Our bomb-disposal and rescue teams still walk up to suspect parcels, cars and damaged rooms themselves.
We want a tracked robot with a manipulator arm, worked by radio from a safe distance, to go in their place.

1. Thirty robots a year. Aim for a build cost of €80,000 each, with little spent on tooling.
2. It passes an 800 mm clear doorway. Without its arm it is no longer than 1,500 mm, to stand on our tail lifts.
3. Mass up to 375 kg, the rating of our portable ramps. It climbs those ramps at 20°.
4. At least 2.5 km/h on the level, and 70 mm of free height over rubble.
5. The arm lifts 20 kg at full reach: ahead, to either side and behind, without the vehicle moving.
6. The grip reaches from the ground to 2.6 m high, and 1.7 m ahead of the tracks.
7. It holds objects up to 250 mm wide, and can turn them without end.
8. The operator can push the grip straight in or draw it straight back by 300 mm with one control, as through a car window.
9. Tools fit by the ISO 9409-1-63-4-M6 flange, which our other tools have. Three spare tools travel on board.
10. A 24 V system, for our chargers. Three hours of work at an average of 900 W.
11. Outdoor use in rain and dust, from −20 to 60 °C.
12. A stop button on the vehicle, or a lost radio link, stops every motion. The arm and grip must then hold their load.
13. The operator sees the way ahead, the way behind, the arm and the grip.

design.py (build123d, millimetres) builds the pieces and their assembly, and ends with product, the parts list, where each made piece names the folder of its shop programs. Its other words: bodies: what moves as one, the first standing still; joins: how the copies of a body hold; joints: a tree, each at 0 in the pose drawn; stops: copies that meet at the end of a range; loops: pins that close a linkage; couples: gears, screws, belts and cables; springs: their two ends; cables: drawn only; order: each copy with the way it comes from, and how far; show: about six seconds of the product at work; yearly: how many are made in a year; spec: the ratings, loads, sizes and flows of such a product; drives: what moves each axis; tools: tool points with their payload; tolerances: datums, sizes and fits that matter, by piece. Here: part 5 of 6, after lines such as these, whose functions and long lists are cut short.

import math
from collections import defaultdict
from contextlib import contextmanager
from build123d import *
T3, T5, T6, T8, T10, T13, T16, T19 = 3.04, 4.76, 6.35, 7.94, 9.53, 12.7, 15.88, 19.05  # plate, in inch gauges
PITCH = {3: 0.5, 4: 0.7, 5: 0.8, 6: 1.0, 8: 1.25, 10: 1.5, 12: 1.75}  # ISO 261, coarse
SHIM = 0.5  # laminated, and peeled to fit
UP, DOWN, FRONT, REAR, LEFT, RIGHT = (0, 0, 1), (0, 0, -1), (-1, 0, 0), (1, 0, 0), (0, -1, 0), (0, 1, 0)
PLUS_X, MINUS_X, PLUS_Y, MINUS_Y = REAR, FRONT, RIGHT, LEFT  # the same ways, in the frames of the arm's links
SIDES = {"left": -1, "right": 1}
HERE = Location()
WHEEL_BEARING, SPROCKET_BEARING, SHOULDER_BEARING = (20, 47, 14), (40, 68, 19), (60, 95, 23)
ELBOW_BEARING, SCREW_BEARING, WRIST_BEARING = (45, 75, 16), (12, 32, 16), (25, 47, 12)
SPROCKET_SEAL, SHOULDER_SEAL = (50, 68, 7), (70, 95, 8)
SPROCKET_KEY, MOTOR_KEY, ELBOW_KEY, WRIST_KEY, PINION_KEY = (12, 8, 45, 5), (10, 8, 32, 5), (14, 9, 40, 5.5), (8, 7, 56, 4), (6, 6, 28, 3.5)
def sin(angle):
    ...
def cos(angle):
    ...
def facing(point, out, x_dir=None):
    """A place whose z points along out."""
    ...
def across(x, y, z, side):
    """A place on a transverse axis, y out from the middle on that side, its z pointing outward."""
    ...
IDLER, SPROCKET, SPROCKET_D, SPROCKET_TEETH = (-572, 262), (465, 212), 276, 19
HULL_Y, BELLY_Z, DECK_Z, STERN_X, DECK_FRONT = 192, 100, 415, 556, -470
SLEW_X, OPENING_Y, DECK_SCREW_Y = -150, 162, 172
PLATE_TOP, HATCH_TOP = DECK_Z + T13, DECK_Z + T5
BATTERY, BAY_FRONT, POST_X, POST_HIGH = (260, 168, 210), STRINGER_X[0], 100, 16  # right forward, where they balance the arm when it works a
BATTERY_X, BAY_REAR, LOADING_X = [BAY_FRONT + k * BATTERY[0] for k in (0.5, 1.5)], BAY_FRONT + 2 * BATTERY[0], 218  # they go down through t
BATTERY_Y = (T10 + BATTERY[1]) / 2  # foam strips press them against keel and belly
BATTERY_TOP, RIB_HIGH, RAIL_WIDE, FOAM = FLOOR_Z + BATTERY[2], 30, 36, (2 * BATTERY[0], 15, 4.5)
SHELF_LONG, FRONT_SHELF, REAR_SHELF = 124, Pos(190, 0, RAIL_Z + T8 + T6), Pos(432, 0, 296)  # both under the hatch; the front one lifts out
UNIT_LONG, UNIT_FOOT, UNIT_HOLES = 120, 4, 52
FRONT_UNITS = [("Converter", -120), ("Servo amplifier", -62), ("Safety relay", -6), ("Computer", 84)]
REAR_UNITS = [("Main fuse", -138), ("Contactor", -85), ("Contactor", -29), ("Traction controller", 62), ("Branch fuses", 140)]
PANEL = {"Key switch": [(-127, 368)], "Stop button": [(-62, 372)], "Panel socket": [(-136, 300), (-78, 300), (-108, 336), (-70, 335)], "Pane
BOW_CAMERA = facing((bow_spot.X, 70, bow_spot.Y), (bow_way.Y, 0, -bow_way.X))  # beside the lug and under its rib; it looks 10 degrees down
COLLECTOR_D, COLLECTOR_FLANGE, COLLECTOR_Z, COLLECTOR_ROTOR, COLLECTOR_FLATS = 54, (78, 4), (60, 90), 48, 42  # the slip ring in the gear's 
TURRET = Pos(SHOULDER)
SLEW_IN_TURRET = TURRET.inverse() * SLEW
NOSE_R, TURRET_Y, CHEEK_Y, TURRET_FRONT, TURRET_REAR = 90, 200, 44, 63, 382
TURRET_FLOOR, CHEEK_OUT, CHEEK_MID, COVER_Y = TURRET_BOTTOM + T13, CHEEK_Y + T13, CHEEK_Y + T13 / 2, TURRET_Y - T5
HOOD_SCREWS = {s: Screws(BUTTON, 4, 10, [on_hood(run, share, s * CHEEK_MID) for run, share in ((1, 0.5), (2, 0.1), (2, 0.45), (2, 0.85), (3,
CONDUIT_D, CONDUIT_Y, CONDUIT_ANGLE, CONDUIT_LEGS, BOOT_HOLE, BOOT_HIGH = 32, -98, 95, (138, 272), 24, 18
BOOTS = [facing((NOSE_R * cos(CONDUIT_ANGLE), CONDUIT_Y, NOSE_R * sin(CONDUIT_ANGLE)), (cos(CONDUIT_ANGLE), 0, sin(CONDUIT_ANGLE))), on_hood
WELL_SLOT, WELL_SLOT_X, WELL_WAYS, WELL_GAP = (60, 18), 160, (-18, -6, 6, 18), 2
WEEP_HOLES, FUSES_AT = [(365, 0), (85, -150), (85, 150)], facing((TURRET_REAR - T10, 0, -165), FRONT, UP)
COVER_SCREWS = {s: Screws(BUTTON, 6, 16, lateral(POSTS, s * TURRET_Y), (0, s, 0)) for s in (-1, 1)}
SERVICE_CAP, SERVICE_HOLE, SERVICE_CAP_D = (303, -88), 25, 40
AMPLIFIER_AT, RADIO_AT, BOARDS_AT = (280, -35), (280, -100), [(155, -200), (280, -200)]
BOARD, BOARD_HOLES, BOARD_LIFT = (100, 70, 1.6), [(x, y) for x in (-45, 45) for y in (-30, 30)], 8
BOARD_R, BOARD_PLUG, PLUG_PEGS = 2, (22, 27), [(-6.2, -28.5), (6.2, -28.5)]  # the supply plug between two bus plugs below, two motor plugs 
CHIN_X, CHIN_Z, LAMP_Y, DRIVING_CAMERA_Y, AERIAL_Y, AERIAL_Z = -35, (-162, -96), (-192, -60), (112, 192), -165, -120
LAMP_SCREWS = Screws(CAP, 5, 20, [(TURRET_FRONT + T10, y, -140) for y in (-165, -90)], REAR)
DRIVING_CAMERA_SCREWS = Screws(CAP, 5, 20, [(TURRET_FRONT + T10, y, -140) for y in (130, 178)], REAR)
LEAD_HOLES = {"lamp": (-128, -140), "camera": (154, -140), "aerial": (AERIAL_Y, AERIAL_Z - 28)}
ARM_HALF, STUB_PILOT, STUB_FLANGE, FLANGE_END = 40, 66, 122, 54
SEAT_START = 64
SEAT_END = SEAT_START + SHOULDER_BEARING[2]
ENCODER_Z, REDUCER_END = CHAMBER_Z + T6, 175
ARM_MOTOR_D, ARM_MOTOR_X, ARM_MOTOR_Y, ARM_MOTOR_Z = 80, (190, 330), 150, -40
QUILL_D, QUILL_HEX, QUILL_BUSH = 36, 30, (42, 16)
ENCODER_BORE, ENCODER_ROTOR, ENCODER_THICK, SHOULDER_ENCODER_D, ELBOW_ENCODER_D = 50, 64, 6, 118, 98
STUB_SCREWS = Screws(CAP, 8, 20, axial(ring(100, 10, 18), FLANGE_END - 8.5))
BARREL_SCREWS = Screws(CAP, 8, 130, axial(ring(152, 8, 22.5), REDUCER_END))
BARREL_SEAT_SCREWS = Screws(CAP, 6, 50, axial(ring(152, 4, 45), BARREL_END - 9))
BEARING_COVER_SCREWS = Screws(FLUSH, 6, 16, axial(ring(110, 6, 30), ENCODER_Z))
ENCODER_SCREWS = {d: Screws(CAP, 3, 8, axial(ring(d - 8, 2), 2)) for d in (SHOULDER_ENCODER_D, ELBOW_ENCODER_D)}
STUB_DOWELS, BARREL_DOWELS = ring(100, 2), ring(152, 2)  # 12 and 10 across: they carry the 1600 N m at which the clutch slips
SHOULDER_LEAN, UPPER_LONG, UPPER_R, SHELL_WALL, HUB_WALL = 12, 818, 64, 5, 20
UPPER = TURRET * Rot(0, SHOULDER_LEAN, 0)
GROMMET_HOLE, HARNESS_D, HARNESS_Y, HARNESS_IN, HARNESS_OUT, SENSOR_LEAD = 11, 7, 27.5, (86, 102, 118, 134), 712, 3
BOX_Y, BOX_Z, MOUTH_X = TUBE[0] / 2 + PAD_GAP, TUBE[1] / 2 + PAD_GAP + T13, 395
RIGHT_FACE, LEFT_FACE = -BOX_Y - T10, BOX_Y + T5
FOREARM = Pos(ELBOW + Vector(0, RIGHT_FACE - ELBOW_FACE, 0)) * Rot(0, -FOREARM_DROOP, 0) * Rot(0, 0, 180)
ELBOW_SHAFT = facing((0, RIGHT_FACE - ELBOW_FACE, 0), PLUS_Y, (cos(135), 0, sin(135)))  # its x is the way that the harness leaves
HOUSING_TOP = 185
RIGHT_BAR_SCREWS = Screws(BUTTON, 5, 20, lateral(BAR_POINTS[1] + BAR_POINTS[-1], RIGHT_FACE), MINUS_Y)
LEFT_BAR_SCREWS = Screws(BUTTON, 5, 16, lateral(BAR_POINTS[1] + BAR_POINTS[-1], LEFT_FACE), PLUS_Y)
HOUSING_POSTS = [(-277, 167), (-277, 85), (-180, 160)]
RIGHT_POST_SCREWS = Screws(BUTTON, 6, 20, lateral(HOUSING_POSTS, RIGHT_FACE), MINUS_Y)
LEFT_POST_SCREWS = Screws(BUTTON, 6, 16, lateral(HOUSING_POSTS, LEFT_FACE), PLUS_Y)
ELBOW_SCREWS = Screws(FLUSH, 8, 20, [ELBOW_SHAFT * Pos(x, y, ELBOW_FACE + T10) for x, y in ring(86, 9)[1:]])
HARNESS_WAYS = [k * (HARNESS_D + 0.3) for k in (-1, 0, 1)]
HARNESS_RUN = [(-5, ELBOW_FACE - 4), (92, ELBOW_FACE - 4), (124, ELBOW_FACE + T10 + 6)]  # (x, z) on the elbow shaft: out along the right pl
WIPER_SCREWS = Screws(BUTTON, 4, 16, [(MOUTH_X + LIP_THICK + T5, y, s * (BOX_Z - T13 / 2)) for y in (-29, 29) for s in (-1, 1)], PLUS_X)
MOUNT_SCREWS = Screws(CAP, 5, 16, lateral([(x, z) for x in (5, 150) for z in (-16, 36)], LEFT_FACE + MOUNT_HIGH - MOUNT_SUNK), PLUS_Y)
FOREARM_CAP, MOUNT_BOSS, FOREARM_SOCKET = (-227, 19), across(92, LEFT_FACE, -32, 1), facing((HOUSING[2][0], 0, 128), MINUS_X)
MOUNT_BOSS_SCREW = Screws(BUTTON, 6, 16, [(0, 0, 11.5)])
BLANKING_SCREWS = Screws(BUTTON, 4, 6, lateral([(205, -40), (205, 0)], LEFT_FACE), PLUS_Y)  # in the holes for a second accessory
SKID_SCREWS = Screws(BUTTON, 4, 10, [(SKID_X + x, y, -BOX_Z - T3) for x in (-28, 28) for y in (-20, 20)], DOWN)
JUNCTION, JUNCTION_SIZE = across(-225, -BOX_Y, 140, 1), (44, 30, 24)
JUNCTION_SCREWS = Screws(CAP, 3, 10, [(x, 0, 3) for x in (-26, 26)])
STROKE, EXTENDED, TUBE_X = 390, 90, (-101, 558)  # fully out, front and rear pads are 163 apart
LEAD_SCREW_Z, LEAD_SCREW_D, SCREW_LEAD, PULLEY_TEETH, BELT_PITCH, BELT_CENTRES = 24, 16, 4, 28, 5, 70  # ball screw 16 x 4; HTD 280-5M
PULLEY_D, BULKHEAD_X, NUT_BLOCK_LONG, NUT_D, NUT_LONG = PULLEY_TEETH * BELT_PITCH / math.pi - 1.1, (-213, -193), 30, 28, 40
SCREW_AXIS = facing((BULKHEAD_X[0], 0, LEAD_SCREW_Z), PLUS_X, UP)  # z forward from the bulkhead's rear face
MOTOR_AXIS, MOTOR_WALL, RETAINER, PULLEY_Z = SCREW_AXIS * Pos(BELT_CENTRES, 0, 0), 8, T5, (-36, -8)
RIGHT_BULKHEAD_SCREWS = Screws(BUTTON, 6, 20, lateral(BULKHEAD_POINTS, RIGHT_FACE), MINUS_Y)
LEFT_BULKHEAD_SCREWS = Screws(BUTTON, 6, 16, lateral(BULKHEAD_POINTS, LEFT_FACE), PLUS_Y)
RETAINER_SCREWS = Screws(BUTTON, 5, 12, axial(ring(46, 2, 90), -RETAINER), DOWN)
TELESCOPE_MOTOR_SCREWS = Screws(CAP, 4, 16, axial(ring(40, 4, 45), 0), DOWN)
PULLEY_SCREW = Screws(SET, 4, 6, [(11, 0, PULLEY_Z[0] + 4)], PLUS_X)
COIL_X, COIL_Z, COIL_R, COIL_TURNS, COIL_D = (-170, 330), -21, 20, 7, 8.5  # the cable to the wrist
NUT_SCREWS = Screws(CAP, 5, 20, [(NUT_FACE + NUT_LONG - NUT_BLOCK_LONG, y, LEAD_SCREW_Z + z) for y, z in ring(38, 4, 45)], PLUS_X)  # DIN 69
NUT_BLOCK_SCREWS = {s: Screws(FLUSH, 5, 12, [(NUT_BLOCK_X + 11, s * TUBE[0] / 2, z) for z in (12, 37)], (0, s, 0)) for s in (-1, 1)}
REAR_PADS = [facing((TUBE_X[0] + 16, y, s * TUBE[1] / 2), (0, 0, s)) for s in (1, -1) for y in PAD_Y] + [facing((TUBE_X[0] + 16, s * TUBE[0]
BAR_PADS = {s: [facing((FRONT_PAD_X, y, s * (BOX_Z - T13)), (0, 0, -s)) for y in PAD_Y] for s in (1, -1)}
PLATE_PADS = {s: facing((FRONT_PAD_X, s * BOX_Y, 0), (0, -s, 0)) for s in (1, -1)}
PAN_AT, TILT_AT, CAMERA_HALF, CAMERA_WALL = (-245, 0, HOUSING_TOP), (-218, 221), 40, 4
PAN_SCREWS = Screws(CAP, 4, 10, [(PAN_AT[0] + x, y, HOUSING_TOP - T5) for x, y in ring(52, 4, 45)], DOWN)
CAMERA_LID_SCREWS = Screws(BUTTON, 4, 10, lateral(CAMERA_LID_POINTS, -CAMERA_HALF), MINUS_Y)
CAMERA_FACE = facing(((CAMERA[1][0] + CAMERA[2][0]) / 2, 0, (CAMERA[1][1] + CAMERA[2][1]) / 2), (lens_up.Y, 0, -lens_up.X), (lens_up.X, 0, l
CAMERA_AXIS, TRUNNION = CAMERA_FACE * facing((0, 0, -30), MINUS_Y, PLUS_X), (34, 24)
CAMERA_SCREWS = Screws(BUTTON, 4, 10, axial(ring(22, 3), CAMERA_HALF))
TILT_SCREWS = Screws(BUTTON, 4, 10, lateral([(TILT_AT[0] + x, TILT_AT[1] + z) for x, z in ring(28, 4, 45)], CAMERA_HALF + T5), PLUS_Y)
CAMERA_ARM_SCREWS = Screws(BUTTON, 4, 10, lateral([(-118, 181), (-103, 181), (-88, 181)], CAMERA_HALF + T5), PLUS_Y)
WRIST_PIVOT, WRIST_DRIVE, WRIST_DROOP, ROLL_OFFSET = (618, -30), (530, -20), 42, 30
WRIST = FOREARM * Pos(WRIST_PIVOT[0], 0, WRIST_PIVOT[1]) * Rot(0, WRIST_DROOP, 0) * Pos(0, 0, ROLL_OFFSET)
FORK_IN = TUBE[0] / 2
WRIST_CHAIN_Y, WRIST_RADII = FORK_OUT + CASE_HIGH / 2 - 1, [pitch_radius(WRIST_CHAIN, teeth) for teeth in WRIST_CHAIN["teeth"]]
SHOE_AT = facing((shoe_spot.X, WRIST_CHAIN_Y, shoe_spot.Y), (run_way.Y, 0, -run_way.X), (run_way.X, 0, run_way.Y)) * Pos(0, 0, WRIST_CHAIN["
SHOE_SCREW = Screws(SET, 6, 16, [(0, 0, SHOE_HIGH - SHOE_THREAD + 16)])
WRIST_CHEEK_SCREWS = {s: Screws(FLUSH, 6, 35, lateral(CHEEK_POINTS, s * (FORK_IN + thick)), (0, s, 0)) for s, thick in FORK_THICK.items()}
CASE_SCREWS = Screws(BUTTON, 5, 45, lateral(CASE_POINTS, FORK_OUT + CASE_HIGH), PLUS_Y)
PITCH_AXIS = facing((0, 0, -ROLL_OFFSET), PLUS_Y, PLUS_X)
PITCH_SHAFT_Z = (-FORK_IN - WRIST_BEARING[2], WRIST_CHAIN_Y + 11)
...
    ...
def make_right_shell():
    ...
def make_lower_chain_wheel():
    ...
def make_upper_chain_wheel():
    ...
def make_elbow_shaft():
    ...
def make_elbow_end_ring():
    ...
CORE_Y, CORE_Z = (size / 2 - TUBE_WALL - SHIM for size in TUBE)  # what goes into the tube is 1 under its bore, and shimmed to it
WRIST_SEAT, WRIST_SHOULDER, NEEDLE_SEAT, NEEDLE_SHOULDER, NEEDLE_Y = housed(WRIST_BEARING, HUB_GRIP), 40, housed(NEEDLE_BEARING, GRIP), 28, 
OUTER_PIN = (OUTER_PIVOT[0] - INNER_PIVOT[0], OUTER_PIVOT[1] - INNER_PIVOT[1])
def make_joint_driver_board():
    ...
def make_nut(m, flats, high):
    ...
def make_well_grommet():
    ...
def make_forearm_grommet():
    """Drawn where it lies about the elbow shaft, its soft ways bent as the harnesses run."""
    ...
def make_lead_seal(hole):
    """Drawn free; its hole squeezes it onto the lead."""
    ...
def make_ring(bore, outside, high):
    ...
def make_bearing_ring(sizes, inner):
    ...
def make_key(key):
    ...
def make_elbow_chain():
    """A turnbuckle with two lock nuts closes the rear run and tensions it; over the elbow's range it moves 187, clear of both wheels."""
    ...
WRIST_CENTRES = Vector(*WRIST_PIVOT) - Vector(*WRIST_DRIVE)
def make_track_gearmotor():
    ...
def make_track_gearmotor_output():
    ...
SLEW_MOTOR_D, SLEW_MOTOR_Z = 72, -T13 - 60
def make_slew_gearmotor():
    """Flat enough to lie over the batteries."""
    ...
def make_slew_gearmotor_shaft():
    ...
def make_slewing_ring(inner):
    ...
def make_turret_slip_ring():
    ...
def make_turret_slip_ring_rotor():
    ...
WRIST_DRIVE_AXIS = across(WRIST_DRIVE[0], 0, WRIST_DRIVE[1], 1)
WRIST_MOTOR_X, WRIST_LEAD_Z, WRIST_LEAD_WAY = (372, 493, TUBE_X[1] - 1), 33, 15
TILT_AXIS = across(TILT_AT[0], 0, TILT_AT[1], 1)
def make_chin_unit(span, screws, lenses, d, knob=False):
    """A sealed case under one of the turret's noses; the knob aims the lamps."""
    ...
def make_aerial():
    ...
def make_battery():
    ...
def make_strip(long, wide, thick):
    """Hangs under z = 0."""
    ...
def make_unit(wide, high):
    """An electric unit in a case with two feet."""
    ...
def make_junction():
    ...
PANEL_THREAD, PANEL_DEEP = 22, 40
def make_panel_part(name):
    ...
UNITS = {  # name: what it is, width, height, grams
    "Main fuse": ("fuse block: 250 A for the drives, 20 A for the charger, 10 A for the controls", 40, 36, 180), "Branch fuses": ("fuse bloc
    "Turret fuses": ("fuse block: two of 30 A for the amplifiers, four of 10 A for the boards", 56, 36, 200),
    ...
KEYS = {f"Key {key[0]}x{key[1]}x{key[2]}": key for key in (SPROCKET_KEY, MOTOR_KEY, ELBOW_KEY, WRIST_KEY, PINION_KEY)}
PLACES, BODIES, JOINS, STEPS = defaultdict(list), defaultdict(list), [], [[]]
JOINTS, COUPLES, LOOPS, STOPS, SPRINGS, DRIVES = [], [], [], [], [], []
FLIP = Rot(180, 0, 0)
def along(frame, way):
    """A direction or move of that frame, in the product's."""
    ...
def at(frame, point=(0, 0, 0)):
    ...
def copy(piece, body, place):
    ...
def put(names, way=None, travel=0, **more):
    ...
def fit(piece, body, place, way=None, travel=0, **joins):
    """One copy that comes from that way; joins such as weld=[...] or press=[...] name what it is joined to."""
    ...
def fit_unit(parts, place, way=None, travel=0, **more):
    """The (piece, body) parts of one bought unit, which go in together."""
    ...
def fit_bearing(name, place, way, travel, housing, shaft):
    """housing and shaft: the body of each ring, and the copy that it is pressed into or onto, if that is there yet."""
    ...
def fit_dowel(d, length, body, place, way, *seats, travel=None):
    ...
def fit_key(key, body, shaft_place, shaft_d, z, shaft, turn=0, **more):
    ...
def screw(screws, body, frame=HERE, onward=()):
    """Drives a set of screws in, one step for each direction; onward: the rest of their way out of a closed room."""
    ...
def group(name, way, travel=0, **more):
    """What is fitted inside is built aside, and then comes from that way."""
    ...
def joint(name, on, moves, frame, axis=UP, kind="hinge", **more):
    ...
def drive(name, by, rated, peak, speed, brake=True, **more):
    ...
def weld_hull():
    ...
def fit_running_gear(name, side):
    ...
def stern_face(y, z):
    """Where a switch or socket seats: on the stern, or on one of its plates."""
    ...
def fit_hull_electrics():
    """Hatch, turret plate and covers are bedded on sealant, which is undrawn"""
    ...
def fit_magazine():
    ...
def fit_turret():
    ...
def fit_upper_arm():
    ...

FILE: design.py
def fit_shoulder(name, side):
    """The right nose drives the shoulder, the left one the elbow."""
    fixed, turning, out = TURRET * across(0, 0, 0, side), UPPER * across(0, 0, 0, side), (0, side, 0)
    driven, axis = ("upper arm", "Shoulder") if side > 0 else ("elbow drive", "Elbow")
    stub = fit("Shoulder drive stub" if side > 0 else "Shoulder hollow stub", "upper arm", turning, out, 170)
    screw(STUB_SCREWS, "upper arm", turning)
    for x, y in STUB_DOWELS[:2 * (side > 0)]:
        fit_dowel(12, 28, "upper arm", turning * Pos(x, y, FLANGE_END - 29), UP, "Right shell-1", travel=180)
    for x, y in BARREL_DOWELS:
        fit_dowel(10, 70, "turret", fixed * Pos(x, y, CHEEK_Y + 2), UP, f"Turret cheek-{1 + (side > 0)}", travel=160)
    with group(f"{name} barrel", out, 160):
        barrel = fit("Shoulder barrel", "turret", fixed)
        fit("Shoulder seal", "turret", fixed * Pos(0, 0, FLANGE_END + 1.5), (0, -side, 0), 20, press=[barrel])
    screw(BARREL_SEAT_SCREWS, "turret", fixed)
    fit_bearing("Shoulder bearing", fixed * Pos(0, 0, SEAT_START), out, 140, ("turret", barrel), ("upper arm", stub))
    fit("Bearing shim", "turret", fixed * Pos(0, 0, SEAT_END), out, 120)
    fit("Bearing cover", "turret", fixed, out, 120)
    screw(BEARING_COVER_SCREWS, "turret", fixed)
    if side < 0:
        fit("Quill bush", "upper arm", turning * Pos(0, 0, HOLLOW_END - QUILL_BUSH[1]), out, 130, press=[stub])
        encoder = fixed * Pos(0, 0, ENCODER_Z)
        JOINS.append([fit_unit([("Shoulder encoder stator", "turret"), ("Shoulder encoder rotor", "upper arm")], encoder, out, 120)[1], stub, "glue"])
        screw(ENCODER_SCREWS[SHOULDER_ENCODER_D], "turret", encoder)
        fit("Elbow quill", driven, turning, out, 220)
    motor = [copy(f"{axis} gearmotor", "turret", fixed), copy(f"{axis} gearmotor output", driven, turning)]
    put(motor, out, 140)
    screw(BARREL_SCREWS, "turret", fixed)
    hood = fit(f"{name.capitalize()} hood", "turret", TURRET, out, 160)
    screw(HOOD_SCREWS[side], "turret", TURRET)
    for boot in BOOTS[:2 * (side < 0)]:
        fit("Conduit boot", "turret", TURRET * boot, along(boot, UP), 10, glue=[hood])
    cover = fit("Turret cover", "turret", TURRET * Pos(0, min(side, 0) * (TURRET_Y + COVER_Y), 0), out, 20)
    screw(COVER_SCREWS[side], "turret", TURRET)
    fit("Service cap", "turret", TURRET * across(SERVICE_CAP[0], TURRET_Y, SERVICE_CAP[1], side), out, 10, press=[cover])
    drive(axis.lower(), motor, *((1300, 1600, 8) if side > 0 else (650, 800, 10)), **({} if side > 0 else {"with": "shoulder"}))


def fit_shims(piece, core):
    for side in (-1, 1):
        fit(piece, "inner tube", FOREARM * Pos(0, min(side, 0) * (2 * CORE_Y + SHIM), 0), along(FOREARM, (0, side, 0)), 10, glue=[core])


def fit_forearm():
    left, right, forward, back, up = (along(FOREARM, way) for way in (PLUS_Y, MINUS_Y, PLUS_X, MINUS_X, UP))
    screw_axis, motor_axis = FOREARM * SCREW_AXIS, FOREARM * MOTOR_AXIS

    def fit_pad(place, body, seat):
        fit("Pad shim", body, FOREARM * place, along(FOREARM * place, UP), 8)
        fit("Guide pad", body, FOREARM * place, along(FOREARM * place, UP), 8, press=[seat])

    with group("forearm frame", left, 30):
        plate = fit("Forearm right plate", "forearm", FOREARM)
        fit("Forearm band", "forearm", FOREARM, left, 20, weld=[plate])
        fit("Forearm grommet", "forearm", FOREARM * ELBOW_SHAFT, right, 20, glue=[plate])
        head = [copy("Pan base", "forearm", FOREARM * Pos(PAN_AT)), copy("Pan body", "camera head", FOREARM * Pos(PAN_AT)), copy("Tilt flange", "camera", FOREARM * TILT_AXIS)]
        put(head, up, 20)
        screw(PAN_SCREWS, "forearm", FOREARM)
        fit("Junction block", "forearm", FOREARM * JUNCTION, left, 90)
        screw(JUNCTION_SCREWS, "forearm", FOREARM * JUNCTION)
        put([copy("Housing post", "forearm", FOREARM * across(x, -BOX_Y, z, 1)) for x, z in HOUSING_POSTS], left, 90)
        screw(RIGHT_POST_SCREWS, "forearm", FOREARM)
        fit("Panel socket", "forearm", FOREARM * FOREARM_SOCKET, back, PANEL_DEEP + 5)
        fit("Panel nut", "forearm", FOREARM * FOREARM_SOCKET * Pos(0, 0, -T5) * FLIP, path=[forward * (PANEL_DEEP - 4), left * 90])
        for piece, pads in zip(("Forearm top bar", "Forearm bottom bar"), BAR_PADS.values()):
            bar = fit(piece, "forearm", FOREARM, left, 90)
            for pad in pads:
                fit_pad(pad, "forearm", bar)
        screw(RIGHT_BAR_SCREWS, "forearm", FOREARM)
        fit_pad(PLATE_PADS[-1], "forearm", plate)
    screw(ELBOW_SCREWS, "forearm", FOREARM)
    with group("telescope", left, 100):
        nut_block = fit("Nut block", "inner tube", FOREARM)
        spindle, nut = fit_unit([("Lead screw", "lead screw"), ("Lead nut", "inner tube")], screw_axis, forward, 220)
        screw(NUT_SCREWS, "inner tube", FOREARM)
        fit_shims("Nut block shim", nut_block)
        tube = fit("Inner tube", "inner tube", FOREARM, forward, 380)
        for side in (-1, 1):
            screw(NUT_BLOCK_SCREWS[side], "inner tube", FOREARM)
        for pad in REAR_PADS:
            fit_pad(pad, "inner tube", tube)
        with group("bulkhead", back, 100):
            bulkhead = fit("Screw bulkhead", "forearm", screw_axis)
            fit_bearing("Screw bearing", screw_axis, back, 25, ("forearm", bulkhead), ("lead screw", spindle))
            fit("Bearing retainer", "forearm", screw_axis, back, 10)
            screw(RETAINER_SCREWS, "forearm", screw_axis)
            buffer = fit("End buffer", "forearm", screw_axis * Pos(0, 0, BULKHEAD_X[1] - BULKHEAD_X[0]), forward, 20, glue=[bulkhead])
            motor = fit_unit([("Telescope gearmotor", "forearm"), ("Telescope gearmotor shaft", "telescope motor")], motor_axis, forward, 70)
            screw(TELESCOPE_MOTOR_SCREWS, "forearm", motor_axis)
        pulleys = [fit("Pulley", body, axis, back, 50) for body, axis in (("lead screw", screw_axis), ("telescope motor", motor_axis))]
        fit("Lock nut M10", "lead screw", screw_axis * Pos(0, 0, PULLEY_Z[0]) * FLIP, back, 16)
        screw(PULLEY_SCREW, "telescope motor", motor_axis)
        belt = copy("Timing belt", "forearm", screw_axis)
        put([belt], in_place="wound")  # the belt is endless, and goes on together with both pulleys
    screw(RIGHT_BULKHEAD_SCREWS, "forearm", FOREARM)
    with group("left plate", left, 20):
        cover = fit("Forearm left plate", "forearm", FOREARM)
        fit_pad(PLATE_PADS[1], "forearm", cover)
        fit("Service cap", "forearm", FOREARM * across(FOREARM_CAP[0], LEFT_FACE, FOREARM_CAP[1], 1), left, 10, press=[cover])
    for screws in (LEFT_BAR_SCREWS, LEFT_POST_SCREWS, LEFT_BULKHEAD_SCREWS):
        screw(screws, "forearm", FOREARM)
    fit("Accessory mount", "forearm", FOREARM, left, 20)
    screw(MOUNT_SCREWS, "forearm", FOREARM)
    fit("Mount boss", "forearm", FOREARM * MOUNT_BOSS, left, 20)
    screw(MOUNT_BOSS_SCREW, "forearm", FOREARM * MOUNT_BOSS)
    screw(BLANKING_SCREWS, "forearm", FOREARM)
    fit("Skid plate", "forearm", FOREARM, -up, 10)
    screw(SKID_SCREWS, "forearm", FOREARM)
    for piece in ("Wiper lip", "Wiper"):
        fit(piece, "forearm", FOREARM, forward, 180)
    screw(WIPER_SCREWS, "forearm", FOREARM)
    with group("camera", left, 100):
        fit("Camera housing", "camera", FOREARM)
        eye = [copy("Camera trunnion", "camera", FOREARM * CAMERA_AXIS), copy("Overview camera", "zoom block", FOREARM * CAMERA_FACE)]
        put(eye, right, 90)
        screw(CAMERA_SCREWS, "camera", FOREARM * CAMERA_AXIS)
        fit("Camera lid", "camera", FOREARM, right, 10)
        screw(CAMERA_LID_SCREWS, "camera", FOREARM)
        fit("Camera arm", "camera", FOREARM, left, 10)
        screw(CAMERA_ARM_SCREWS, "camera", FOREARM)
    screw(TILT_SCREWS, "camera", FOREARM)
    joint("telescope", "forearm", "inner tube", FOREARM * Pos(MOUTH_X, 0, 0), PLUS_X, "slide", range=[-EXTENDED, STROKE - EXTENDED])
    joint("lead screw", "forearm", "lead screw", screw_axis)
    joint("telescope motor", "forearm", "telescope motor", motor_axis)
    STOPS.extend([{"joint": "telescope", "at": -EXTENDED, "between": [nut_block, buffer]}, {"joint": "telescope", "at": STROKE - EXTENDED, "between": [nut, spindle]}])
    COUPLES.append({"follows": "lead screw", "drive": "telescope", "ratio": -360 / SCREW_LEAD, "between": [spindle, nut], "unit": True})
    COUPLES.append({"follows": "telescope motor", "drive": "lead screw", "between": pulleys[::-1], "belt": belt})
    drive("telescope", motor, 1500, 2200, 40)  # 1.16 N m at the screw gives 1640 N; fully out with 20 kg, the pads drag 800 to 1200 N
    joint("camera pan", "forearm", "camera head", FOREARM * Pos(PAN_AT), range=[-170, 170], after={"camera tilt": 45})
    joint("camera tilt", "camera head", "camera", FOREARM * TILT_AXIS, DOWN, range=[0, 120])
    joint("camera pitch", "camera", "zoom block", FOREARM * CAMERA_AXIS, range=[-20, 150])
    drive("camera pitch", eye, 1.7, 3.4, 60, False)
    drive("camera pan", head[:2], 8, 16, 40, False)
    drive("camera tilt", head[1:], 8, 16, 40, False)


def fit_wrist():
    left, right, out = along(FOREARM, PLUS_Y), along(FOREARM, MINUS_Y), along(WRIST, PLUS_X)
    pitch, roll, drive_axis = WRIST * PITCH_AXIS, WRIST * ROLL_AXIS, FOREARM * WRIST_DRIVE_AXIS
    with group("wrist gearmotor", along(FOREARM, PLUS_X), 200):
        motor = [copy("Wrist gearmotor", "inner tube", FOREARM), copy("Wrist gearmotor output", "wrist drive", drive_axis)]
        put(motor)
        fit_shims("Wrist shim", motor[0])
        fit("Lead brush", "inner tube", FOREARM * facing((WRIST_MOTOR_X[2], 0, WRIST_LEAD_Z), PLUS_X, UP), along(FOREARM, PLUS_X), 15, glue=motor[:1])
    with group("right wrist cheek", right, 20):
        cheek = fit("Right wrist cheek", "inner tube", FOREARM)
        bearing = fit_bearing("Wrist bearing", FOREARM * across(WRIST_PIVOT[0], FORK_IN, WRIST_PIVOT[1], -1), left, 20, ("inner tube", cheek), ("wrist", None))
    screw(WRIST_CHEEK_SCREWS[-1], "inner tube", FOREARM)
    with group("wrist", left, 100):
        shaft = fit("Pitch shaft", "wrist", pitch, press=bearing[1:])
        fit_key(WRIST_KEY, "wrist", pitch, WRIST_BEARING[0], 0, shaft)
        housing = fit("Wrist housing", "wrist", WRIST, right, 90)
        slip_ring = fit_unit([("Slip ring", "wrist"), ("Slip ring rotor", "gripper")], roll, out, 120)
        for x, y in ROLL_MOTOR_DOWELS:
            fit_dowel(4, 12, "wrist", roll * Pos(x, y, -6.5), UP, housing)
        roll_motor = fit_unit([("Roll gearmotor", "wrist"), ("Roll gearmotor output", "gripper")], roll, out, 90)
        JOINS.extend([[slip_ring[0], housing, "glue"], [slip_ring[1], roll_motor[1], "glue"]])
        for piece, y in (("Slip ring lead seal", 0), ("Roll lead seal", -ROLL_LEAD_Y)):
            fit(piece, "wrist", WRIST * facing((0, y, 0), PLUS_X), -out, 35, press=[housing])
        fit_unit([("Roll bearing outer", "wrist"), ("Roll bearing inner", "gripper")], roll, out, 20)
        fit("Roll collar", "wrist", roll, out, 30)
        screw(ROLL_SCREWS, "wrist", roll)
        with group("tool flange", out, 20):
            flange = fit("Tool flange", "gripper", roll)
            for x, y in ROLL_DOWELS:
                fit_dowel(4, 12, "gripper", roll * Pos(x, y, ROLL_SPLIT - 5.5), DOWN, flange)
        screw(FLANGE_SCREWS, "gripper", roll)
    with group("left wrist cheek", left, 110):
        cheek = fit("Left wrist cheek", "inner tube", FOREARM)
        fit_bearing("Chain bearing", FOREARM * across(WRIST_PIVOT[0], FORK_IN, WRIST_PIVOT[1], 1), right, 25, ("inner tube", cheek), ("wrist", shaft))
        with group("wrist drive shaft", right, 60):  # the shaft stands on the press's table while its bearing goes on
            hex_shaft = fit("Wrist drive shaft", "wrist drive", drive_axis, glue=motor[1:])
            fit_bearing("Needle bearing", drive_axis * Pos(0, 0, NEEDLE_Y), left, 60, ("inner tube", cheek), ("wrist drive", hex_shaft))
    screw(WRIST_CHEEK_SCREWS[1], "inner tube", FOREARM)
    sprocket = fit("Wrist sprocket", "wrist", pitch, left, 40)
    for place, way, screws in ((Pos(0, 0, PITCH_SHAFT_Z[0]) * FLIP, right, PITCH_END_SCREWS[0]), (Pos(0, 0, PITCH_SHAFT_Z[1]), left, PITCH_END_SCREWS[1])):
        fit("Pitch washer", "wrist", pitch * place, way, 10)
        screw(screws, "wrist", pitch)
    # the hexagons carry the torque; retaining compound keeps them from fretting
    pinion = fit("Wrist drive sprocket", "wrist drive", drive_axis, left, 40, glue=[hex_shaft])
    chain = copy("Wrist chain", "inner tube", FOREARM * facing((WRIST_DRIVE[0], WRIST_CHAIN_Y, WRIST_DRIVE[1]), PLUS_Y, (WRIST_CENTRES.X, 0, WRIST_CENTRES.Y)))
    put([chain], in_place="wound")
    with group("chain case", left, 45):
        fit("Chain case", "inner tube", FOREARM)
        fit("Chain shoe", "inner tube", FOREARM * SHOE_AT, right, 40)
        screw(SHOE_SCREW, "inner tube", FOREARM * SHOE_AT)
    screw(CASE_SCREWS, "inner tube", FOREARM)
    joint("wrist pitch", "inner tube", "wrist", pitch, DOWN, range=[WRIST_DROOP - 120, WRIST_DROOP + 80])
    joint("wrist drive", "inner tube", "wrist drive", drive_axis, DOWN)
    joint("roll", "wrist", "gripper", roll)
    COUPLES.append({"follows": "wrist drive", "drive": "wrist pitch", "between": [pinion, sprocket], "belt": chain})
    drive("wrist pitch", motor, 180, 230, 15)
    drive("roll", roll_motor, 40, 50, 60)

def fit_gripper():
    out, up, down, grip = along(WRIST, PLUS_X), along(WRIST, UP), along(WRIST, DOWN), WRIST * GRIP_AXIS
    crosshead_at, plate_z = WRIST * Pos(crosshead_x(JAW_DRAWN), 0, 0), LINK_Z + T8 / 2
    hands = {"left": (WRIST, 1), "right": (WRIST * FLIP, -1)}  # each jaw's frame, and which way its z points
    links = [(name, kind, frame * Pos(*pivot, 0) * Rot(0, 0, JAW_DRAWN), way) for name, (frame, way) in hands.items() for kind, pivot in (("inner", INNER_PIVOT), ("outer", OUTER_PIVOT))]
    with group("gripper base", out, 20):
        base = fit("Gripper base", "gripper", WRIST)
        fit_dowel(6, 20, "gripper", WRIST * ROLL_AXIS * TOOL_DOWEL * Pos(0, 0, -8), DOWN, base)
    screw(TOOL_SCREWS, "gripper", WRIST * ROLL_AXIS)
    with group("hand", out, 40):
        lower = fit("Palm plate", "gripper", WRIST * Pos(0, 0, -2 * PALM_HALF - T5))
        pivot_pins, sleeves, finger_pins = [], {}, {}
        for name, kind, place, way in links:
            upright, body = place * (HERE if way > 0 else FLIP), f"{name} {kind} link"
            pivot_pins.append(fit_dowel(PIN_D, 65, "gripper", upright * Pos(0, 0, -32.5), UP, lower))
            with group(body, up, 70):
                plate = fit(f"{kind.capitalize()} link", body, place * Pos(0, 0, -way * plate_z))
                sleeves[body] = fit("Link sleeve", body, place, up, 20, press=[plate])
                finger_pins[body] = fit_dowel(PIN_D, 40, body, upright * Pos(LINK_LONG, 0, -20), UP, plate)
            joint(body, "gripper", body, place)
        with group("grip drive", up, 70):
            fit("Grip motor block", "gripper", WRIST)
            motor = fit_unit([("Grip gearmotor", "gripper"), ("Grip spindle", "grip screw")], grip, out, 90)
            screw(GRIP_MOTOR_SCREWS, "gripper", grip)
            crosshead = fit("Crosshead", "crosshead", crosshead_at, -out, 40)
            for side in (-1, 1):
                fit_dowel(CRANK_PIN, 40, "crosshead", crosshead_at * Pos(0, side * (INNER_PIVOT[1] - CRANK), -20), UP, crosshead)
        for name, (frame, way) in hands.items():
            place = frame * Pos(INNER_PIVOT[0] + LINK_LONG * cos(JAW_DRAWN), INNER_PIVOT[1] + LINK_LONG * sin(JAW_DRAWN), 0)
            with group(f"{name} finger", up, 60):
                finger = fit("Finger", f"{name} finger", place)
                fit("Jaw pad", f"{name} finger", place * facing((FINGER_LONG - 3 - PAD_LONG / 2, JAW_FACE + PAD_THICK, 0), MINUS_Y, PLUS_X), along(place, MINUS_Y), 10, glue=[finger])
            joint(f"{name} finger", f"{name} inner link", f"{name} finger", place)
            LOOPS.append({"between": [f"{name} outer link", f"{name} finger"], "at": at(place, (*OUTER_PIN, 0)), "axis": up})
            crank_pin = at(frame, (crosshead_x(JAW_DRAWN), INNER_PIVOT[1] - CRANK, 0))
            LOOPS.append({"between": [f"{name} inner link", "crosshead"], "type": "slot", "at": crank_pin, "axis": up, "along": (crank_pin - at(frame, (*INNER_PIVOT, 0))).normalized()})
        for name, kind, place, way in links:
            body = f"{name} {kind} link"
            fit(f"{kind.capitalize()} link", body, place * Pos(0, 0, way * plate_z), up, 30, press=[sleeves[body], finger_pins[body]])
        with group("upper palm", up, 20):
            fit("Palm plate", "gripper", WRIST, press=pivot_pins)
            fit("Gripper camera", "gripper", WRIST * Pos(0, 0, PALM_HALF + T5), up, 10)
            screw(HAND_CAMERA_SCREWS, "gripper", WRIST)
    for side in (-1, 1):
        screw(PALM_SCREWS[side], "gripper", WRIST)
    joint("jaws", "gripper", "crosshead", crosshead_at, PLUS_X, "slide", range=[crosshead_x(angle) - crosshead_x(JAW_DRAWN) for angle in (JAW_SHUT, JAW_OPEN)])
    joint("grip screw", "gripper", "grip screw", grip)
    COUPLES.append({"follows": "grip screw", "drive": "jaws", "ratio": -360 / PITCH[GRIP_SCREW_D], "between": [motor[1], crosshead]})
    drive("jaws", motor, 3000, 6400, 2.9, False)  # at the crosshead; the peak is 600 N at each finger, and the screw holds it without current


weld_hull()
for side_name, side_sign in SIDES.items():
    fit_running_gear(side_name, side_sign)
fit_hull_electrics()
fit_turret()
fit_upper_arm()
for side_name, side_sign in SIDES.items():
    fit_shoulder(side_name, side_sign)
fit_forearm()
fit_wrist()
fit_gripper()
fit_magazine()

# Rails: 24 V 170 Ah from two strings of two batteries, each on its own 35 mm2 leads, fused at 250 A. Behind the two contactors it is the drives' rail; the safety
#   relay holds their coils, and the stop button, the key switch or a lost radio link drops both, which sets every brake. Branch fuses guard the slew drive's feed (20 A)
#   and the turret's (63 A, two cores of 10 mm2, by the slip ring). The turret's fuses guard each amplifier (30 A, 2 x 4 mm2) and each board (10 A, 2 x 1.5 mm2).
#   The controls' 24 V (10 A fuse) goes by the key switch to the safety relay and the converter, which gives 12 V 8 A and 5 V 5 A.
#   The charger's socket is fused at 20 A. The battery bay breathes through the vent in the hatch.
# Track motors (49 A, 98 A peak), their brakes and encoders: traction controller; two single cores of 16 mm2 and a screened lead each.
# Slew motor (10 A), brake and multi-turn encoder: the hull's servo amplifier; 2 x 1.5 mm2 and a screened lead.
# Shoulder (20 A) and elbow (12 A) motors, brakes and encoders: the turret's servo amplifiers; 2 x 4 mm2 and a screened lead each.
# Shoulder encoder: through the conduit to a bus plug of the left front board. Elbow encoder: down the upper arm to one of the right front board. Bus plugs are fused at 0.5 A.
# Boards: telescope and pan; wrist and tilt; roll and camera pitch; grip. The large motors take 3 to 4 A and are limited to 6.5 A for a second, the camera's take 0.5 A.
#   From the turret's junction block two motor harnesses (each 4 x 1 mm2, and 6 x 0.14 mm2 for brakes and camera motors) go to the forearm's; then the coiled
#   cable (6 x 0.75 mm2 and ten thin cores) to the wrist gearmotor's terminals, and from there one lead to the roll motor and one by the wrist's slip ring to the gripper.
# Their encoders (CAN), the forearm's socket and the arm's two cameras: the signal harness, along the same way, to the video encoder; driving camera likewise.
# Bow and rear cameras, data sockets, tilt sensor: computer. Radio, video encoder, and the driving lamp from the computer's 12 V output: the trunk cable, by the slip ring.
# Leads are tied to their walls every 150, and each ends in its unit's keyed plug; ties and plugs are undrawn
CABLES, CABLE_BEND = [], 3.2  # diameters
SERVICE_LOOP = [(0, -55), (180, -55), (145, 12)]  # from the well's seal; it lies out and back between the cheeks, and the shoulder draws it in
(FRONT_BOARD_X, BOARD_Z), (REAR_BOARD_X, _) = BOARDS_AT
PLUG_X, PLUG_Y, SUPPLY_Z, OUTPUT_Z = BOARD_PLUG[0], CHEEK_OUT + BOARD_LIFT + BOARD[2], BOARD_Z - BOARD_PLUG[1], BOARD_Z + BOARD_PLUG[1]


def way(body, frame, *points):
    return [(body, at(frame, point)) for point in points]


def cable(d, stops, finish="black rubber"):
    """Lays a cable along (body, corner) stops, with each corner rounded."""
    legs = [(b[1] - a[1]).normalized() for a, b in zip(stops, stops[1:])]
    through = [[*stops[0], legs[0]]]
    for (body, corner), come, go in zip(stops[1:], legs, legs[1:]):
        half, radius = math.radians(come.get_angle(go)) / 2, CABLE_BEND * d
        if half < 0.02:
            through.append([body, corner, go])
            continue
        middle = [[body, corner + (go - come).normalized() * radius * (1 / math.cos(half) - 1), (come + go).normalized()]] * (half > 0.5)
        through += [[body, corner - come * radius * math.tan(half), come], *middle, [body, corner + go * radius * math.tan(half), go]]
    CABLES.append({"d": d, "finish": finish, "through": [*through, [*stops[-1], legs[-1]]]})


def wire_hull():
    def lead(d, *points, finish="black rubber"):
        cable(d, way("hull", HERE, *points), finish)

    def links(units):
        return [(y0 + UNITS[a][1] / 2, y1 - UNITS[b][1] / 2) for (a, y0), (b, y1) in zip(units, units[1:])]

    def behind(y, z):
        return stern_face(y, z) - PANEL_DEEP, y, z

    lug_z, lug, red, low, edge = BATTERY_TOP + 9, 9, "red rubber", 307, BAY_REAR + 8
    minus, link_from, link_to, plus = (x + end * POST_X for x in BATTERY_X for end in (-1, 1))
    (nose, tail), (face, back) = ([shelf.position.X + end * (UNIT_HOLES - 8) for end in (-1, 1)] for shelf in (FRONT_SHELF, REAR_SHELF))
    for side, to_fuse, to_controller in ((-1, [(290, -BATTERY_Y, low), (355, -148, low), (face, -148, low)], [(133, -136, 285), (190, -136, 285), (190, 92, 285), (325, 92, 285), (360, 92, 310), (face, 92, 310)]),
                                         (1, [(215, BATTERY_Y, low), (215, -70, low), (295, -70, low), (360, -130, low), (face, -130, low)], [(125, 136, low), (300, 136, low), (350, 108, low), (face, 108, low)])):
        y = side * BATTERY_Y
        lead(11, (link_from + lug, y, lug_z), (link_to - lug, y, lug_z), finish=red)
        lead(11, (plus + lug, y, lug_z), (edge, y, lug_z), (125, y, low), *to_fuse, finish=red)
        lead(11, (minus, y + side * lug, lug_z), (minus, side * 136, lug_z), (edge, side * 136, lug_z), *to_controller)
    for y0, y1 in links(REAR_UNITS):
        lead(14, (REAR_SHELF.position.X, y0, 320), (REAR_SHELF.position.X, y1, 320), finish=red)
    for y0, y1 in links(FRONT_UNITS):  # 12 V and CAN
        lead(4, (nose + 20, y0, 355), (nose + 20, y1, 355))
    for y, to_y, z in ((14, -66, 10), (24, -76, 0), (66, 66, 0), (76, 76, 0)):  # the track motors' cores
        lead(8, (face, y, 320), (358, y, 320), (358, y, SPROCKET[1] + z), *[(358, to_y, SPROCKET[1] + z)] * (to_y != y), (SPROCKET[0] - math.sqrt(68 ** 2 - z ** 2), to_y, SPROCKET[1] + z))
    for side in (-1, 1):
        y, z = 45 + 5 * side, 28 - 5 * side
        lead(5, (face, y, 312), (366, y, 312), (366, y, SPROCKET[1] + z), (366, side * 16, SPROCKET[1] + z), (SPROCKET[0] - math.sqrt(56 ** 2 - z ** 2), side * 16, SPROCKET[1] + z))
    (key_y, key_z), (stop_y, stop_z), camera = (PANEL[part][0] for part in ("Key switch", "Stop button", "Panel camera"))
    lead(6, (back - 12, key_y, 332), (back - 12, key_y, key_z - 5), behind(key_y, key_z - 5), finish=red)
    lead(6, behind(key_y, key_z + 5), (300, key_y, key_z + 5), (270, key_y, 355), (tail, key_y, 355), finish=red)  # to the converter
    lead(5, behind(stop_y, stop_z), (330, stop_y, stop_z), (280, -10, stop_z), (tail, -10, stop_z))
    lead(5, (tail, -22, 379), (410, -22, 379), (410, -22, 356))  # to the contactors' coils
    lead(4, (420, -80, 356), (420, -80, 382), (420, -40, 382), (420, -40, 356))
    lead(5, behind(*camera), (tail, *camera))
    cable(5, way("hull", BOW_CAMERA, (0, 0, -PANEL_DEEP), (0, 0, -PANEL_DEEP - 40)) + way("hull", HERE, (-490, BOW_CAMERA.position.Y, 345), (nose, BOW_CAMERA.position.Y, 345)))  # over the batteries
    (charger_y, charger_z), (spare_y, spare_z), *data = PANEL["Panel socket"]
    lead(7, behind(charger_y, charger_z + 5), (506, charger_y, charger_z + 5), (488, charger_y, 316), (back, charger_y, 316), finish=red)
    lead(5, behind(spare_y, spare_z + 5), (497, spare_y, spare_z + 5), (497, -124, 320), (back, -124, 320), finish=red)
    for (y, z), x, to_y in zip(data, (500, 492), (80, 70)):
        lead(5, behind(y, z), (x, y, z), (x, y, 396), (x, to_y, 396), (290, to_y, 396), (260, to_y, 375), (tail, to_y, 375))
    lead(5, (face, 45, 334), (330, 45, 334), (280, 45, 355), (tail, 45, 355))  # CAN
    branch_y, branch_z = REAR_UNITS[-1][1], REAR_SHELF.position.Z + UNITS["Branch fuses"][2]
    lead(7, (398, branch_y, branch_z), (398, branch_y, 387), (398, -78, 387), (300, -78, 387), (265, -78, 360), (tail, -78, 360), finish=red)  # to the slew amplifier
    for d, x, y in ((7, -330, -62), (4, -400, -72)):
        lead(d, (nose, y, PLATE_TOP + SLEW_MOTOR_Z), (x, y, PLATE_TOP + SLEW_MOTOR_Z), (x, -SLEW_MOTOR_D / 2, PLATE_TOP + SLEW_MOTOR_Z))
    lead(7, (430, branch_y, branch_z), (430, branch_y, 366), (370, 170, 366), (SLEW_X - 8, 170, 366), (SLEW_X - 8, 0, 366), (SLEW_X - 8, 0, DECK_Z), finish=red)  # to the slip ring
    lead(7, (420, 110, 341), (420, 110, 376), (330, 156, 376), (SLEW_X + 8, 156, 376), (SLEW_X + 8, 0, 376), (SLEW_X + 8, 0, DECK_Z))
    lead(8, (nose, 40, 355), (-50, 40, 355), (-100, -14, 355), (SLEW_X, -14, 355), (SLEW_X, -14, DECK_Z))  # the trunk


def wire_turret():
    def lead(d, side, *points, finish="black rubber"):
        cable(d, way("turret", TURRET, *[(x, side * y, z) for x, y, z in points]), finish)

    axis_x, unit_front, unit_rear = SLEW_IN_TURRET.position.X, AMPLIFIER_AT[0] - UNIT_HOLES + 8, AMPLIFIER_AT[0] + UNIT_HOLES - 8
    rotor_z, fuses_x, red = SLEW_IN_TURRET.position.Z + COLLECTOR_Z[1], FUSES_AT.position.X - UNITS["Turret fuses"][2], "red rubber"
    for x, z, finish in ((axis_x - 8, -180, red), (axis_x + 8, -195, "black rubber")):
        lead(7, 1, (x, 0, rotor_z), (x, 0, z), (fuses_x, 0, z), finish=finish)
    for side in (-1, 1):
        lead(10, side, (fuses_x, 6, -128), (190, 6, -128), (190, 80, -128), (190, 80, -42), (unit_front, 80, -42), finish=red)
        for board_x, x, z in ((REAR_BOARD_X, 305, -150), (FRONT_BOARD_X, 262, -140)):
            lead(7, side, (fuses_x, 17, z), (x, 17, z), (x, 122, z), (board_x, 122, SUPPLY_Z), (board_x, PLUG_Y, SUPPLY_Z), finish=red)
        for d, x in ((10, 260), (5, 300)):
            lead(d, side, (x, CHEEK_OUT + UNITS["Servo amplifier"][2], ARM_MOTOR_Z), (x, ARM_MOTOR_Y - ARM_MOTOR_D / 2, ARM_MOTOR_Z))
        lead(4, side, (unit_rear, 84, -35), (342, 84, -35), (342, 84, BOARD_Z + 20), (REAR_BOARD_X + PLUG_X, 84, SUPPLY_Z), (REAR_BOARD_X + PLUG_X, PLUG_Y, SUPPLY_Z))  # the bus
        lead(4, side, (REAR_BOARD_X - PLUG_X, PLUG_Y, SUPPLY_Z), (REAR_BOARD_X - PLUG_X, 90, SUPPLY_Z), (FRONT_BOARD_X + PLUG_X, 90, SUPPLY_Z), (FRONT_BOARD_X + PLUG_X, PLUG_Y, SUPPLY_Z))
        lead(4, side, (AMPLIFIER_AT[0], 80, -60), (AMPLIFIER_AT[0], 80, -75))
        lead(6, side, (axis_x, 14, rotor_z), (axis_x, 14, -215), (175, 19, -175), (175, 19, -112), (175, 66, -112), (unit_front, 66, -112))  # the trunk
    outputs = [(side, board_x + k * PLUG_X) for side in (-1, 1) for board_x in (FRONT_BOARD_X, REAR_BOARD_X) for k in (-1, 1)]
    del outputs[1]  # the grip's board has a spare channel
    for k, (side, x) in enumerate(outputs, 1):
        window_x, out_y, end_y = 123 + 6 * (k % 4), 92 + 6 * (k % 4), 8
        lead(5, side, (x, PLUG_Y, OUTPUT_Z), (x, out_y, OUTPUT_Z), (window_x, out_y, -138), (window_x, end_y, -138), (window_x, end_y, TURRET_FLOOR + JUNCTION_SIZE[2]))
    lamp, camera, aerial = (LEAD_HOLES[name] for name in ("lamp", "camera", "aerial"))
    lead(5, 1, (axis_x - 14, -10, rotor_z), (axis_x - 14, -10, -228), (165, -32, -200), (165, -32, -125), (165, lamp[0], -125), (100, *lamp), (TURRET_FRONT, *lamp))
    lead(5, 1, (RADIO_AT[0], CHEEK_OUT + 34, RADIO_AT[1]), (RADIO_AT[0], camera[0], RADIO_AT[1]), (120, *camera), (TURRET_FRONT, *camera))
    lead(4, 1, (RADIO_AT[0], -CHEEK_OUT - 34, RADIO_AT[1]), (RADIO_AT[0], aerial[0], RADIO_AT[1]), (335, *aerial), (TURRET_REAR, *aerial))
    nose, tail = (TURRET * boot for boot in BOOTS)
    cable(CONDUIT_D, [("turret", at(boot, (0, 0, z))) for boot, z in ((nose, 4), (nose, CONDUIT_LEGS[0]), (tail, CONDUIT_LEGS[1]), (tail, 4))], "#141416 plastic")
    cable(SENSOR_LEAD, way("turret", nose, (0, 0, SHOULDER_ENCODER_D / 2 - 8 - NOSE_R), (0, 0, 4)))
    cable(SENSOR_LEAD, way("turret", tail, (0, 0, 4), (0, 0, -14))
          + way("turret", TURRET, (336, -104, -95), (336, -134, SUPPLY_Z), (FRONT_BOARD_X - PLUG_X, -134, SUPPLY_Z), (FRONT_BOARD_X - PLUG_X, -PLUG_Y, SUPPLY_Z)))


def wire_arm():
    elbow, junction = FOREARM * ELBOW_SHAFT, JUNCTION.position

    def up_the_arm(source, x, entry, y):
        """From the turret's well to under the elbow cap."""
        return (way("turret", TURRET, *source, *[(WELL_SLOT_X + out, y, z) for out, z in SERVICE_LOOP])
                + way("upper arm", UPPER, (UPPER_R + 30, HARNESS_Y, entry), (x, HARNESS_Y, entry), (x, HARNESS_Y, HARNESS_OUT - 14)))

    terminals_z = TURRET_FLOOR + JUNCTION_SIZE[2]
    motors = [[(147, y, terminals_z), (147, y, -215), (WELL_SLOT_X, way_y, -170)] for y, way_y in zip((-17, 0), WELL_WAYS)]
    signals = [(245, CHEEK_OUT + 34, RADIO_AT[1]), (245, 116, RADIO_AT[1]), (WELL_SLOT_X, 116, -128), (WELL_SLOT_X, WELL_WAYS[2], -128)]
    for source, x, entry, y in zip((*motors, signals), HARNESS_WAYS, HARNESS_IN, WELL_WAYS):
        cable(HARNESS_D, up_the_arm(source, x, entry, y)
              + way("upper arm", UPPER, (x, 68, HARNESS_OUT + 27), (x, 68, UPPER_LONG), (x, 30, UPPER_LONG))
              + way("forearm", elbow, (HARNESS_RUN[0][0], -x, 15), *[(out, -x, z) for out, z in HARNESS_RUN])
              + way("forearm", FOREARM, (-150, -31, junction.Z - 1.1 * x), (junction.X + JUNCTION_SIZE[0] / 2, -31, junction.Z - 1.1 * x)))
    encoder = [(FRONT_BOARD_X - PLUG_X, PLUG_Y, SUPPLY_Z), (FRONT_BOARD_X - PLUG_X, 132, SUPPLY_Z), (WELL_SLOT_X, 132, -113), (WELL_SLOT_X, WELL_WAYS[3], -113)]
    cable(SENSOR_LEAD, up_the_arm(encoder, 14, HARNESS_IN[3], WELL_WAYS[3])
          + way("upper arm", UPPER, (14, 58, HARNESS_OUT + 17), (14, 58, UPPER_LONG - 34), (14, ARM_HALF + ENCODER_THICK, UPPER_LONG - 34)))
    junction_left, socket = junction.Y + JUNCTION_SIZE[2], FOREARM_SOCKET.position
    cable(5, way("forearm", FOREARM, (junction.X + 10, junction_left, 140), (junction.X + 10, 5, 140), (-165, 5, 140), (-165, 5, LEAD_SCREW_Z + BELT_CENTRES + 25.5)))
    cable(5, way("forearm", FOREARM, (PAN_AT[0] + 4, junction_left, 148), (PAN_AT[0] + 4, 4, 148), (PAN_AT[0] + 4, 4, HOUSING_TOP)))
    cable(4, way("forearm", FOREARM, (junction.X - 12, junction_left, socket.Z + 3), (junction.X - 12, 0, socket.Z + 3), (socket.X + PANEL_DEEP, 0, socket.Z + 3)))
    gap_y, trunnion = CAMERA_HALF - CAMERA_WALL - 2.5, CAMERA_AXIS.position
    cable(3, way("camera head", FOREARM, (TILT_AT[0] + 25.4, 10, TILT_AT[1] + 9.2), (-175, 10, 236))
          + way("camera", FOREARM, (-175, 10, 186), (-60, 10, 186), (-10, gap_y, trunnion.Z), (trunnion.X - TRUNNION[0] / 2, gap_y, trunnion.Z)))

    cable(COIL_D, way("forearm", FOREARM, (junction.X - 3, -32, junction.Z - JUNCTION_SIZE[1] / 2), (junction.X - 3, -32, COIL_Z - COIL_R), (-199, -27, COIL_Z - COIL_R)))
    coiled, quarters = CABLES[-1]["through"], 4 * COIL_TURNS
    for k in range(1, quarters + 1):
        turn, x = 90 * k, COIL_X[0] + (COIL_X[1] - COIL_X[0]) * k / quarters
        heading = Vector((COIL_X[1] - COIL_X[0]) / COIL_TURNS / (2 * math.pi), COIL_R * cos(turn), COIL_R * sin(turn)).normalized()
        coiled.append(["forearm" if x < TUBE_X[0] else "inner tube", at(FOREARM, (x, COIL_R * sin(turn), COIL_Z - COIL_R * cos(turn))), along(FOREARM, heading)])
    coiled.append(["inner tube", at(FOREARM, (WRIST_MOTOR_X[0], 16, COIL_Z - 12)), along(FOREARM, PLUS_X)])

    slip_ring_x = ROLL_FACE - ROLL_MOTOR_LONG
    for start_x, z, y, end_x in ((460, WRIST_LEAD_Z - 3.3, 0, slip_ring_x - SLIP_RING[1] - 2), (470, WRIST_LEAD_Z + 3.3, -ROLL_LEAD_Y, slip_ring_x)):  # to the slip ring, and to the roll motor
        slack = [(start_x, -15, WRIST_DRIVE[1] + 20), *[(*point, z) for point in ((start_x, -22), (385, -22), (385, 20), (445, 20), (480, 0))]]  # the wrist draws 100 of this loop
        cable(WRIST_LEAD_D, way("inner tube", FOREARM, *slack, (TUBE_X[1] + 12, 0, z)) + way("wrist", WRIST, (-42, y, 0), (end_x, y, 0)))
    cable(3.5, way("gripper", WRIST, (slip_ring_x + 14, 0, 2.5), (BASE_X[1] - 4, 0, 2.5), (HAND_LEAD_HOLE[0] - 1, 0, PALM_HALF + T5)))
    cable(3.5, way("gripper", WRIST, (slip_ring_x + 14, 0, -2.5), (BASE_X[1] - 4, 0, -2.5), (178, 0, -24.3), (210, 0, -24.3), (238, 32, -24.3), (266, 32, -24.3), (280, 14, -15.6)))


wire_hull()
wire_turret()
wire_arm()


def placed(name, piece):
    return [place * piece for place in PLACES[name]]


if __name__ == "__main__":
    assembly = Compound(children=[
        *placed("Hull side", make_hull_side()),  # Hull side
        *placed("Hull bow", make_hull_bow()),  # Hull bow
        *placed("Hull stern", make_hull_stern()),  # Hull stern
        *placed("Battery rib", make_battery_rib()),  # Battery rib
        *placed("Keel", make_keel()),  # Keel
        *placed("Battery rail", make_battery_rail()),  # Battery rail
        *placed("Stringer", make_stringer()),  # Stringer
        *placed("Electronics shelf", make_electronics_shelf()),  # Electronics shelf
        *placed("Tow lug", make_tow_lug()),  # Tow lug
        *placed("Tow plate", make_tow_plate()),  # Tow plate
        *placed("Lug rib", make_lug_rib()),  # Lug rib
        *placed("Track gearmotor", make_track_gearmotor()),  # Track gearmotor
        *placed("Track gearmotor output", make_track_gearmotor_output()),  # Track gearmotor output
        *placed("Sprocket shaft", make_sprocket_shaft()),  # Sprocket shaft
        *placed("Sprocket bearing outer", make_bearing_ring(SPROCKET_BEARING, False)),  # Sprocket bearing outer
        *placed("Sprocket bearing inner", make_bearing_ring(SPROCKET_BEARING, True)),  # Sprocket bearing inner
        *placed("Drive housing", make_drive_housing()),  # Drive housing
        *placed("Cone spacer", make_cone_spacer()),  # Cone spacer
        *placed("Sprocket seal", make_ring(*SPROCKET_SEAL)),  # Sprocket seal
        *placed("Key 10x8x32", make_key(KEYS["Key 10x8x32"])),  # Key 10x8x32
        *placed("Key 12x8x45", make_key(KEYS["Key 12x8x45"])),  # Key 12x8x45
        *placed("Sprocket hub", make_sprocket_hub()),  # Sprocket hub
        *placed("Sprocket wheel", make_sprocket_wheel()),  # Sprocket wheel
        *placed("Sprocket plate", make_sprocket_plate()),  # Sprocket plate
        *placed("Sprocket dome", make_sprocket_dome()),  # Sprocket dome
        *placed("Stop peg", make_stop_peg()),  # Stop peg
        *placed("Swing arm", make_swing_arm()),  # Swing arm
        *placed("Arm bush", make_arm_bush()),  # Arm bush
        *placed("Wheel axle", make_wheel_axle()),  # Wheel axle
        *placed("Axle collar", make_axle_collar()),  # Axle collar
        *placed("Pivot pin", make_pivot_pin()),  # Pivot pin
        *placed("Pivot cap", make_pivot_cap()),  # Pivot cap
        *placed("Suspension spring", make_suspension_spring()),  # Suspension spring
        *placed("Spring bracket", make_spring_bracket()),  # Spring bracket
        *placed("Idler slide", make_idler_slide()),  # Idler slide
        *placed("Right idler slide", make_right_idler_slide()),  # Right idler slide
        *placed("Slide guide", make_slide_guide()),  # Slide guide
        *placed("Roller pad", make_roller_pad()),  # Roller pad
        *placed("Tension lug", make_tension_lug()),  # Tension lug
        *placed("Wheel hub", make_wheel_hub()),  # Wheel hub
        *placed("Wheel spacer", make_wheel_spacer()),  # Wheel spacer
        *placed("Wheel bearing outer", make_bearing_ring(WHEEL_BEARING, False)),  # Wheel bearing outer
        *placed("Wheel bearing inner", make_bearing_ring(WHEEL_BEARING, True)),  # Wheel bearing inner
        *placed("Tyre", make_tyre()),  # Tyre
        *placed("Wheel cap", make_wheel_cap()),  # Wheel cap
        *placed("Track", make_track()),  # Track
        *placed("Battery", make_battery()),  # Battery
        *placed("Foam strip", make_strip(*FOAM)),  # Foam strip
        *placed("Battery clamp", make_battery_clamp()),  # Battery clamp
        *placed("Control shelf", make_control_shelf()),  # Control shelf
        *placed("Converter", make_unit(*UNITS["Converter"][1:3])),  # Converter
        *placed("Servo amplifier", make_unit(*UNITS["Servo amplifier"][1:3])),  # Servo amplifier
        *placed("Safety relay", make_unit(*UNITS["Safety relay"][1:3])),  # Safety relay
        *placed("Computer", make_unit(*UNITS["Computer"][1:3])),  # Computer
        *placed("Main fuse", make_unit(*UNITS["Main fuse"][1:3])),  # Main fuse
        *placed("Contactor", make_unit(*UNITS["Contactor"][1:3])),  # Contactor
        *placed("Traction controller", make_unit(*UNITS["Traction controller"][1:3])),  # Traction controller
        *placed("Branch fuses", make_unit(*UNITS["Branch fuses"][1:3])),  # Branch fuses
        *placed("Key switch", make_panel_part("Key switch")),  # Key switch
        *placed("Panel nut", make_nut(PANEL_THREAD, 27, 5)),  # Panel nut
        *placed("Stop button", make_panel_part("Stop button")),  # Stop button
        *placed("Panel socket", make_panel_part("Panel socket")),  # Panel socket
        *placed("Panel camera", make_panel_part("Panel camera")),  # Panel camera
        *placed("Deck", make_deck()),  # Deck
        *placed("Stern cover", make_stern_cover()),  # Stern cover
        *placed("Switch plate", make_switch_plate()),  # Switch plate
        *placed("Turret plate", make_turret_plate()),  # Turret plate
        *placed("Slew gearmotor", make_slew_gearmotor()),  # Slew gearmotor
        *placed("Slew gearmotor shaft", make_slew_gearmotor_shaft()),  # Slew gearmotor shaft
        *placed("Key 6x6x28", make_key(KEYS["Key 6x6x28"])),  # Key 6x6x28
        *placed("Slew pinion", make_slew_pinion()),  # Slew pinion
        *placed("Pinion washer", make_pinion_washer()),  # Pinion washer
        *placed("Slewing ring outer", make_slewing_ring(False)),  # Slewing ring outer
        *placed("Slewing ring inner", make_slewing_ring(True)),  # Slewing ring inner
        *placed("Turret slip ring", make_turret_slip_ring()),  # Turret slip ring
        *placed("Turret slip ring rotor", make_turret_slip_ring_rotor()),  # Turret slip ring rotor
        *placed("Turret floor", make_turret_floor()),  # Turret floor
        *placed("Turret cheek", make_turret_cheek()),  # Turret cheek
        *placed("Cover post", make_cover_post()),  # Cover post
        *placed("Slew gear", make_slew_gear()),  # Slew gear
        *placed("Slip ring driver", make_slip_ring_driver()),  # Slip ring driver
        *placed("Junction block", make_junction()),  # Junction block
        *placed("Turret front wall", make_turret_front_wall()),  # Turret front wall
        *placed("Driving lamp", make_chin_unit(LAMP_Y, LAMP_SCREWS, (-160, -95), 44, knob=True)),  # Driving lamp
        *placed("Driving camera", make_chin_unit(DRIVING_CAMERA_Y, DRIVING_CAMERA_SCREWS, (156,), 36)),  # Driving camera
        *placed("Turret rear wall", make_turret_rear_wall()),  # Turret rear wall
        *placed("Aerial", make_aerial()),  # Aerial
        *placed("Turret fuses", make_unit(*UNITS["Turret fuses"][1:3])),  # Turret fuses
        *placed("Well lid", make_well_lid()),  # Well lid
        *placed("Well seal", make_strip(TURRET_REAR - TURRET_FRONT, T5, WELL_GAP + 0.4)),  # Well seal
        *placed("Well grommet", make_well_grommet()),  # Well grommet
        *placed("Forearm grommet", make_forearm_grommet()),  # Forearm grommet
        *placed("Slip ring lead seal", make_lead_seal(SLIP_LEAD_HOLE)),  # Slip ring lead seal
        *placed("Roll lead seal", make_lead_seal(ROLL_LEAD_HOLE)),  # Roll lead seal
        *placed("Radio", make_unit(*UNITS["Radio"][1:3])),  # Radio
        *placed("Board spacer", make_ring(3.2, 6, BOARD_LIFT)),  # Board spacer
        *placed("Joint driver board", make_joint_driver_board()),  # Joint driver board
        *placed("Video encoder", make_unit(*UNITS["Video encoder"][1:3])),  # Video encoder
        *placed("Left shell", make_left_shell()),  # Left shell
        *placed("Elbow bearing outer", make_bearing_ring(ELBOW_BEARING, False)),  # Elbow bearing outer
        *placed("Elbow bearing inner", make_bearing_ring(ELBOW_BEARING, True)),  # Elbow bearing inner
        *placed("Elbow shaft", make_elbow_shaft()),  # Elbow shaft
        *placed("Key 14x9x40", make_key(KEYS["Key 14x9x40"])),  # Key 14x9x40
        *placed("Upper chain wheel", make_upper_chain_wheel()),  # Upper chain wheel
        *placed("Lower chain wheel", make_lower_chain_wheel()),  # Lower chain wheel
        *placed("Elbow chain", make_elbow_chain()),  # Elbow chain
        *placed("Right shell", make_right_shell()),  # Right shell
        *placed("Elbow end ring", make_elbow_end_ring()),  # Elbow end ring
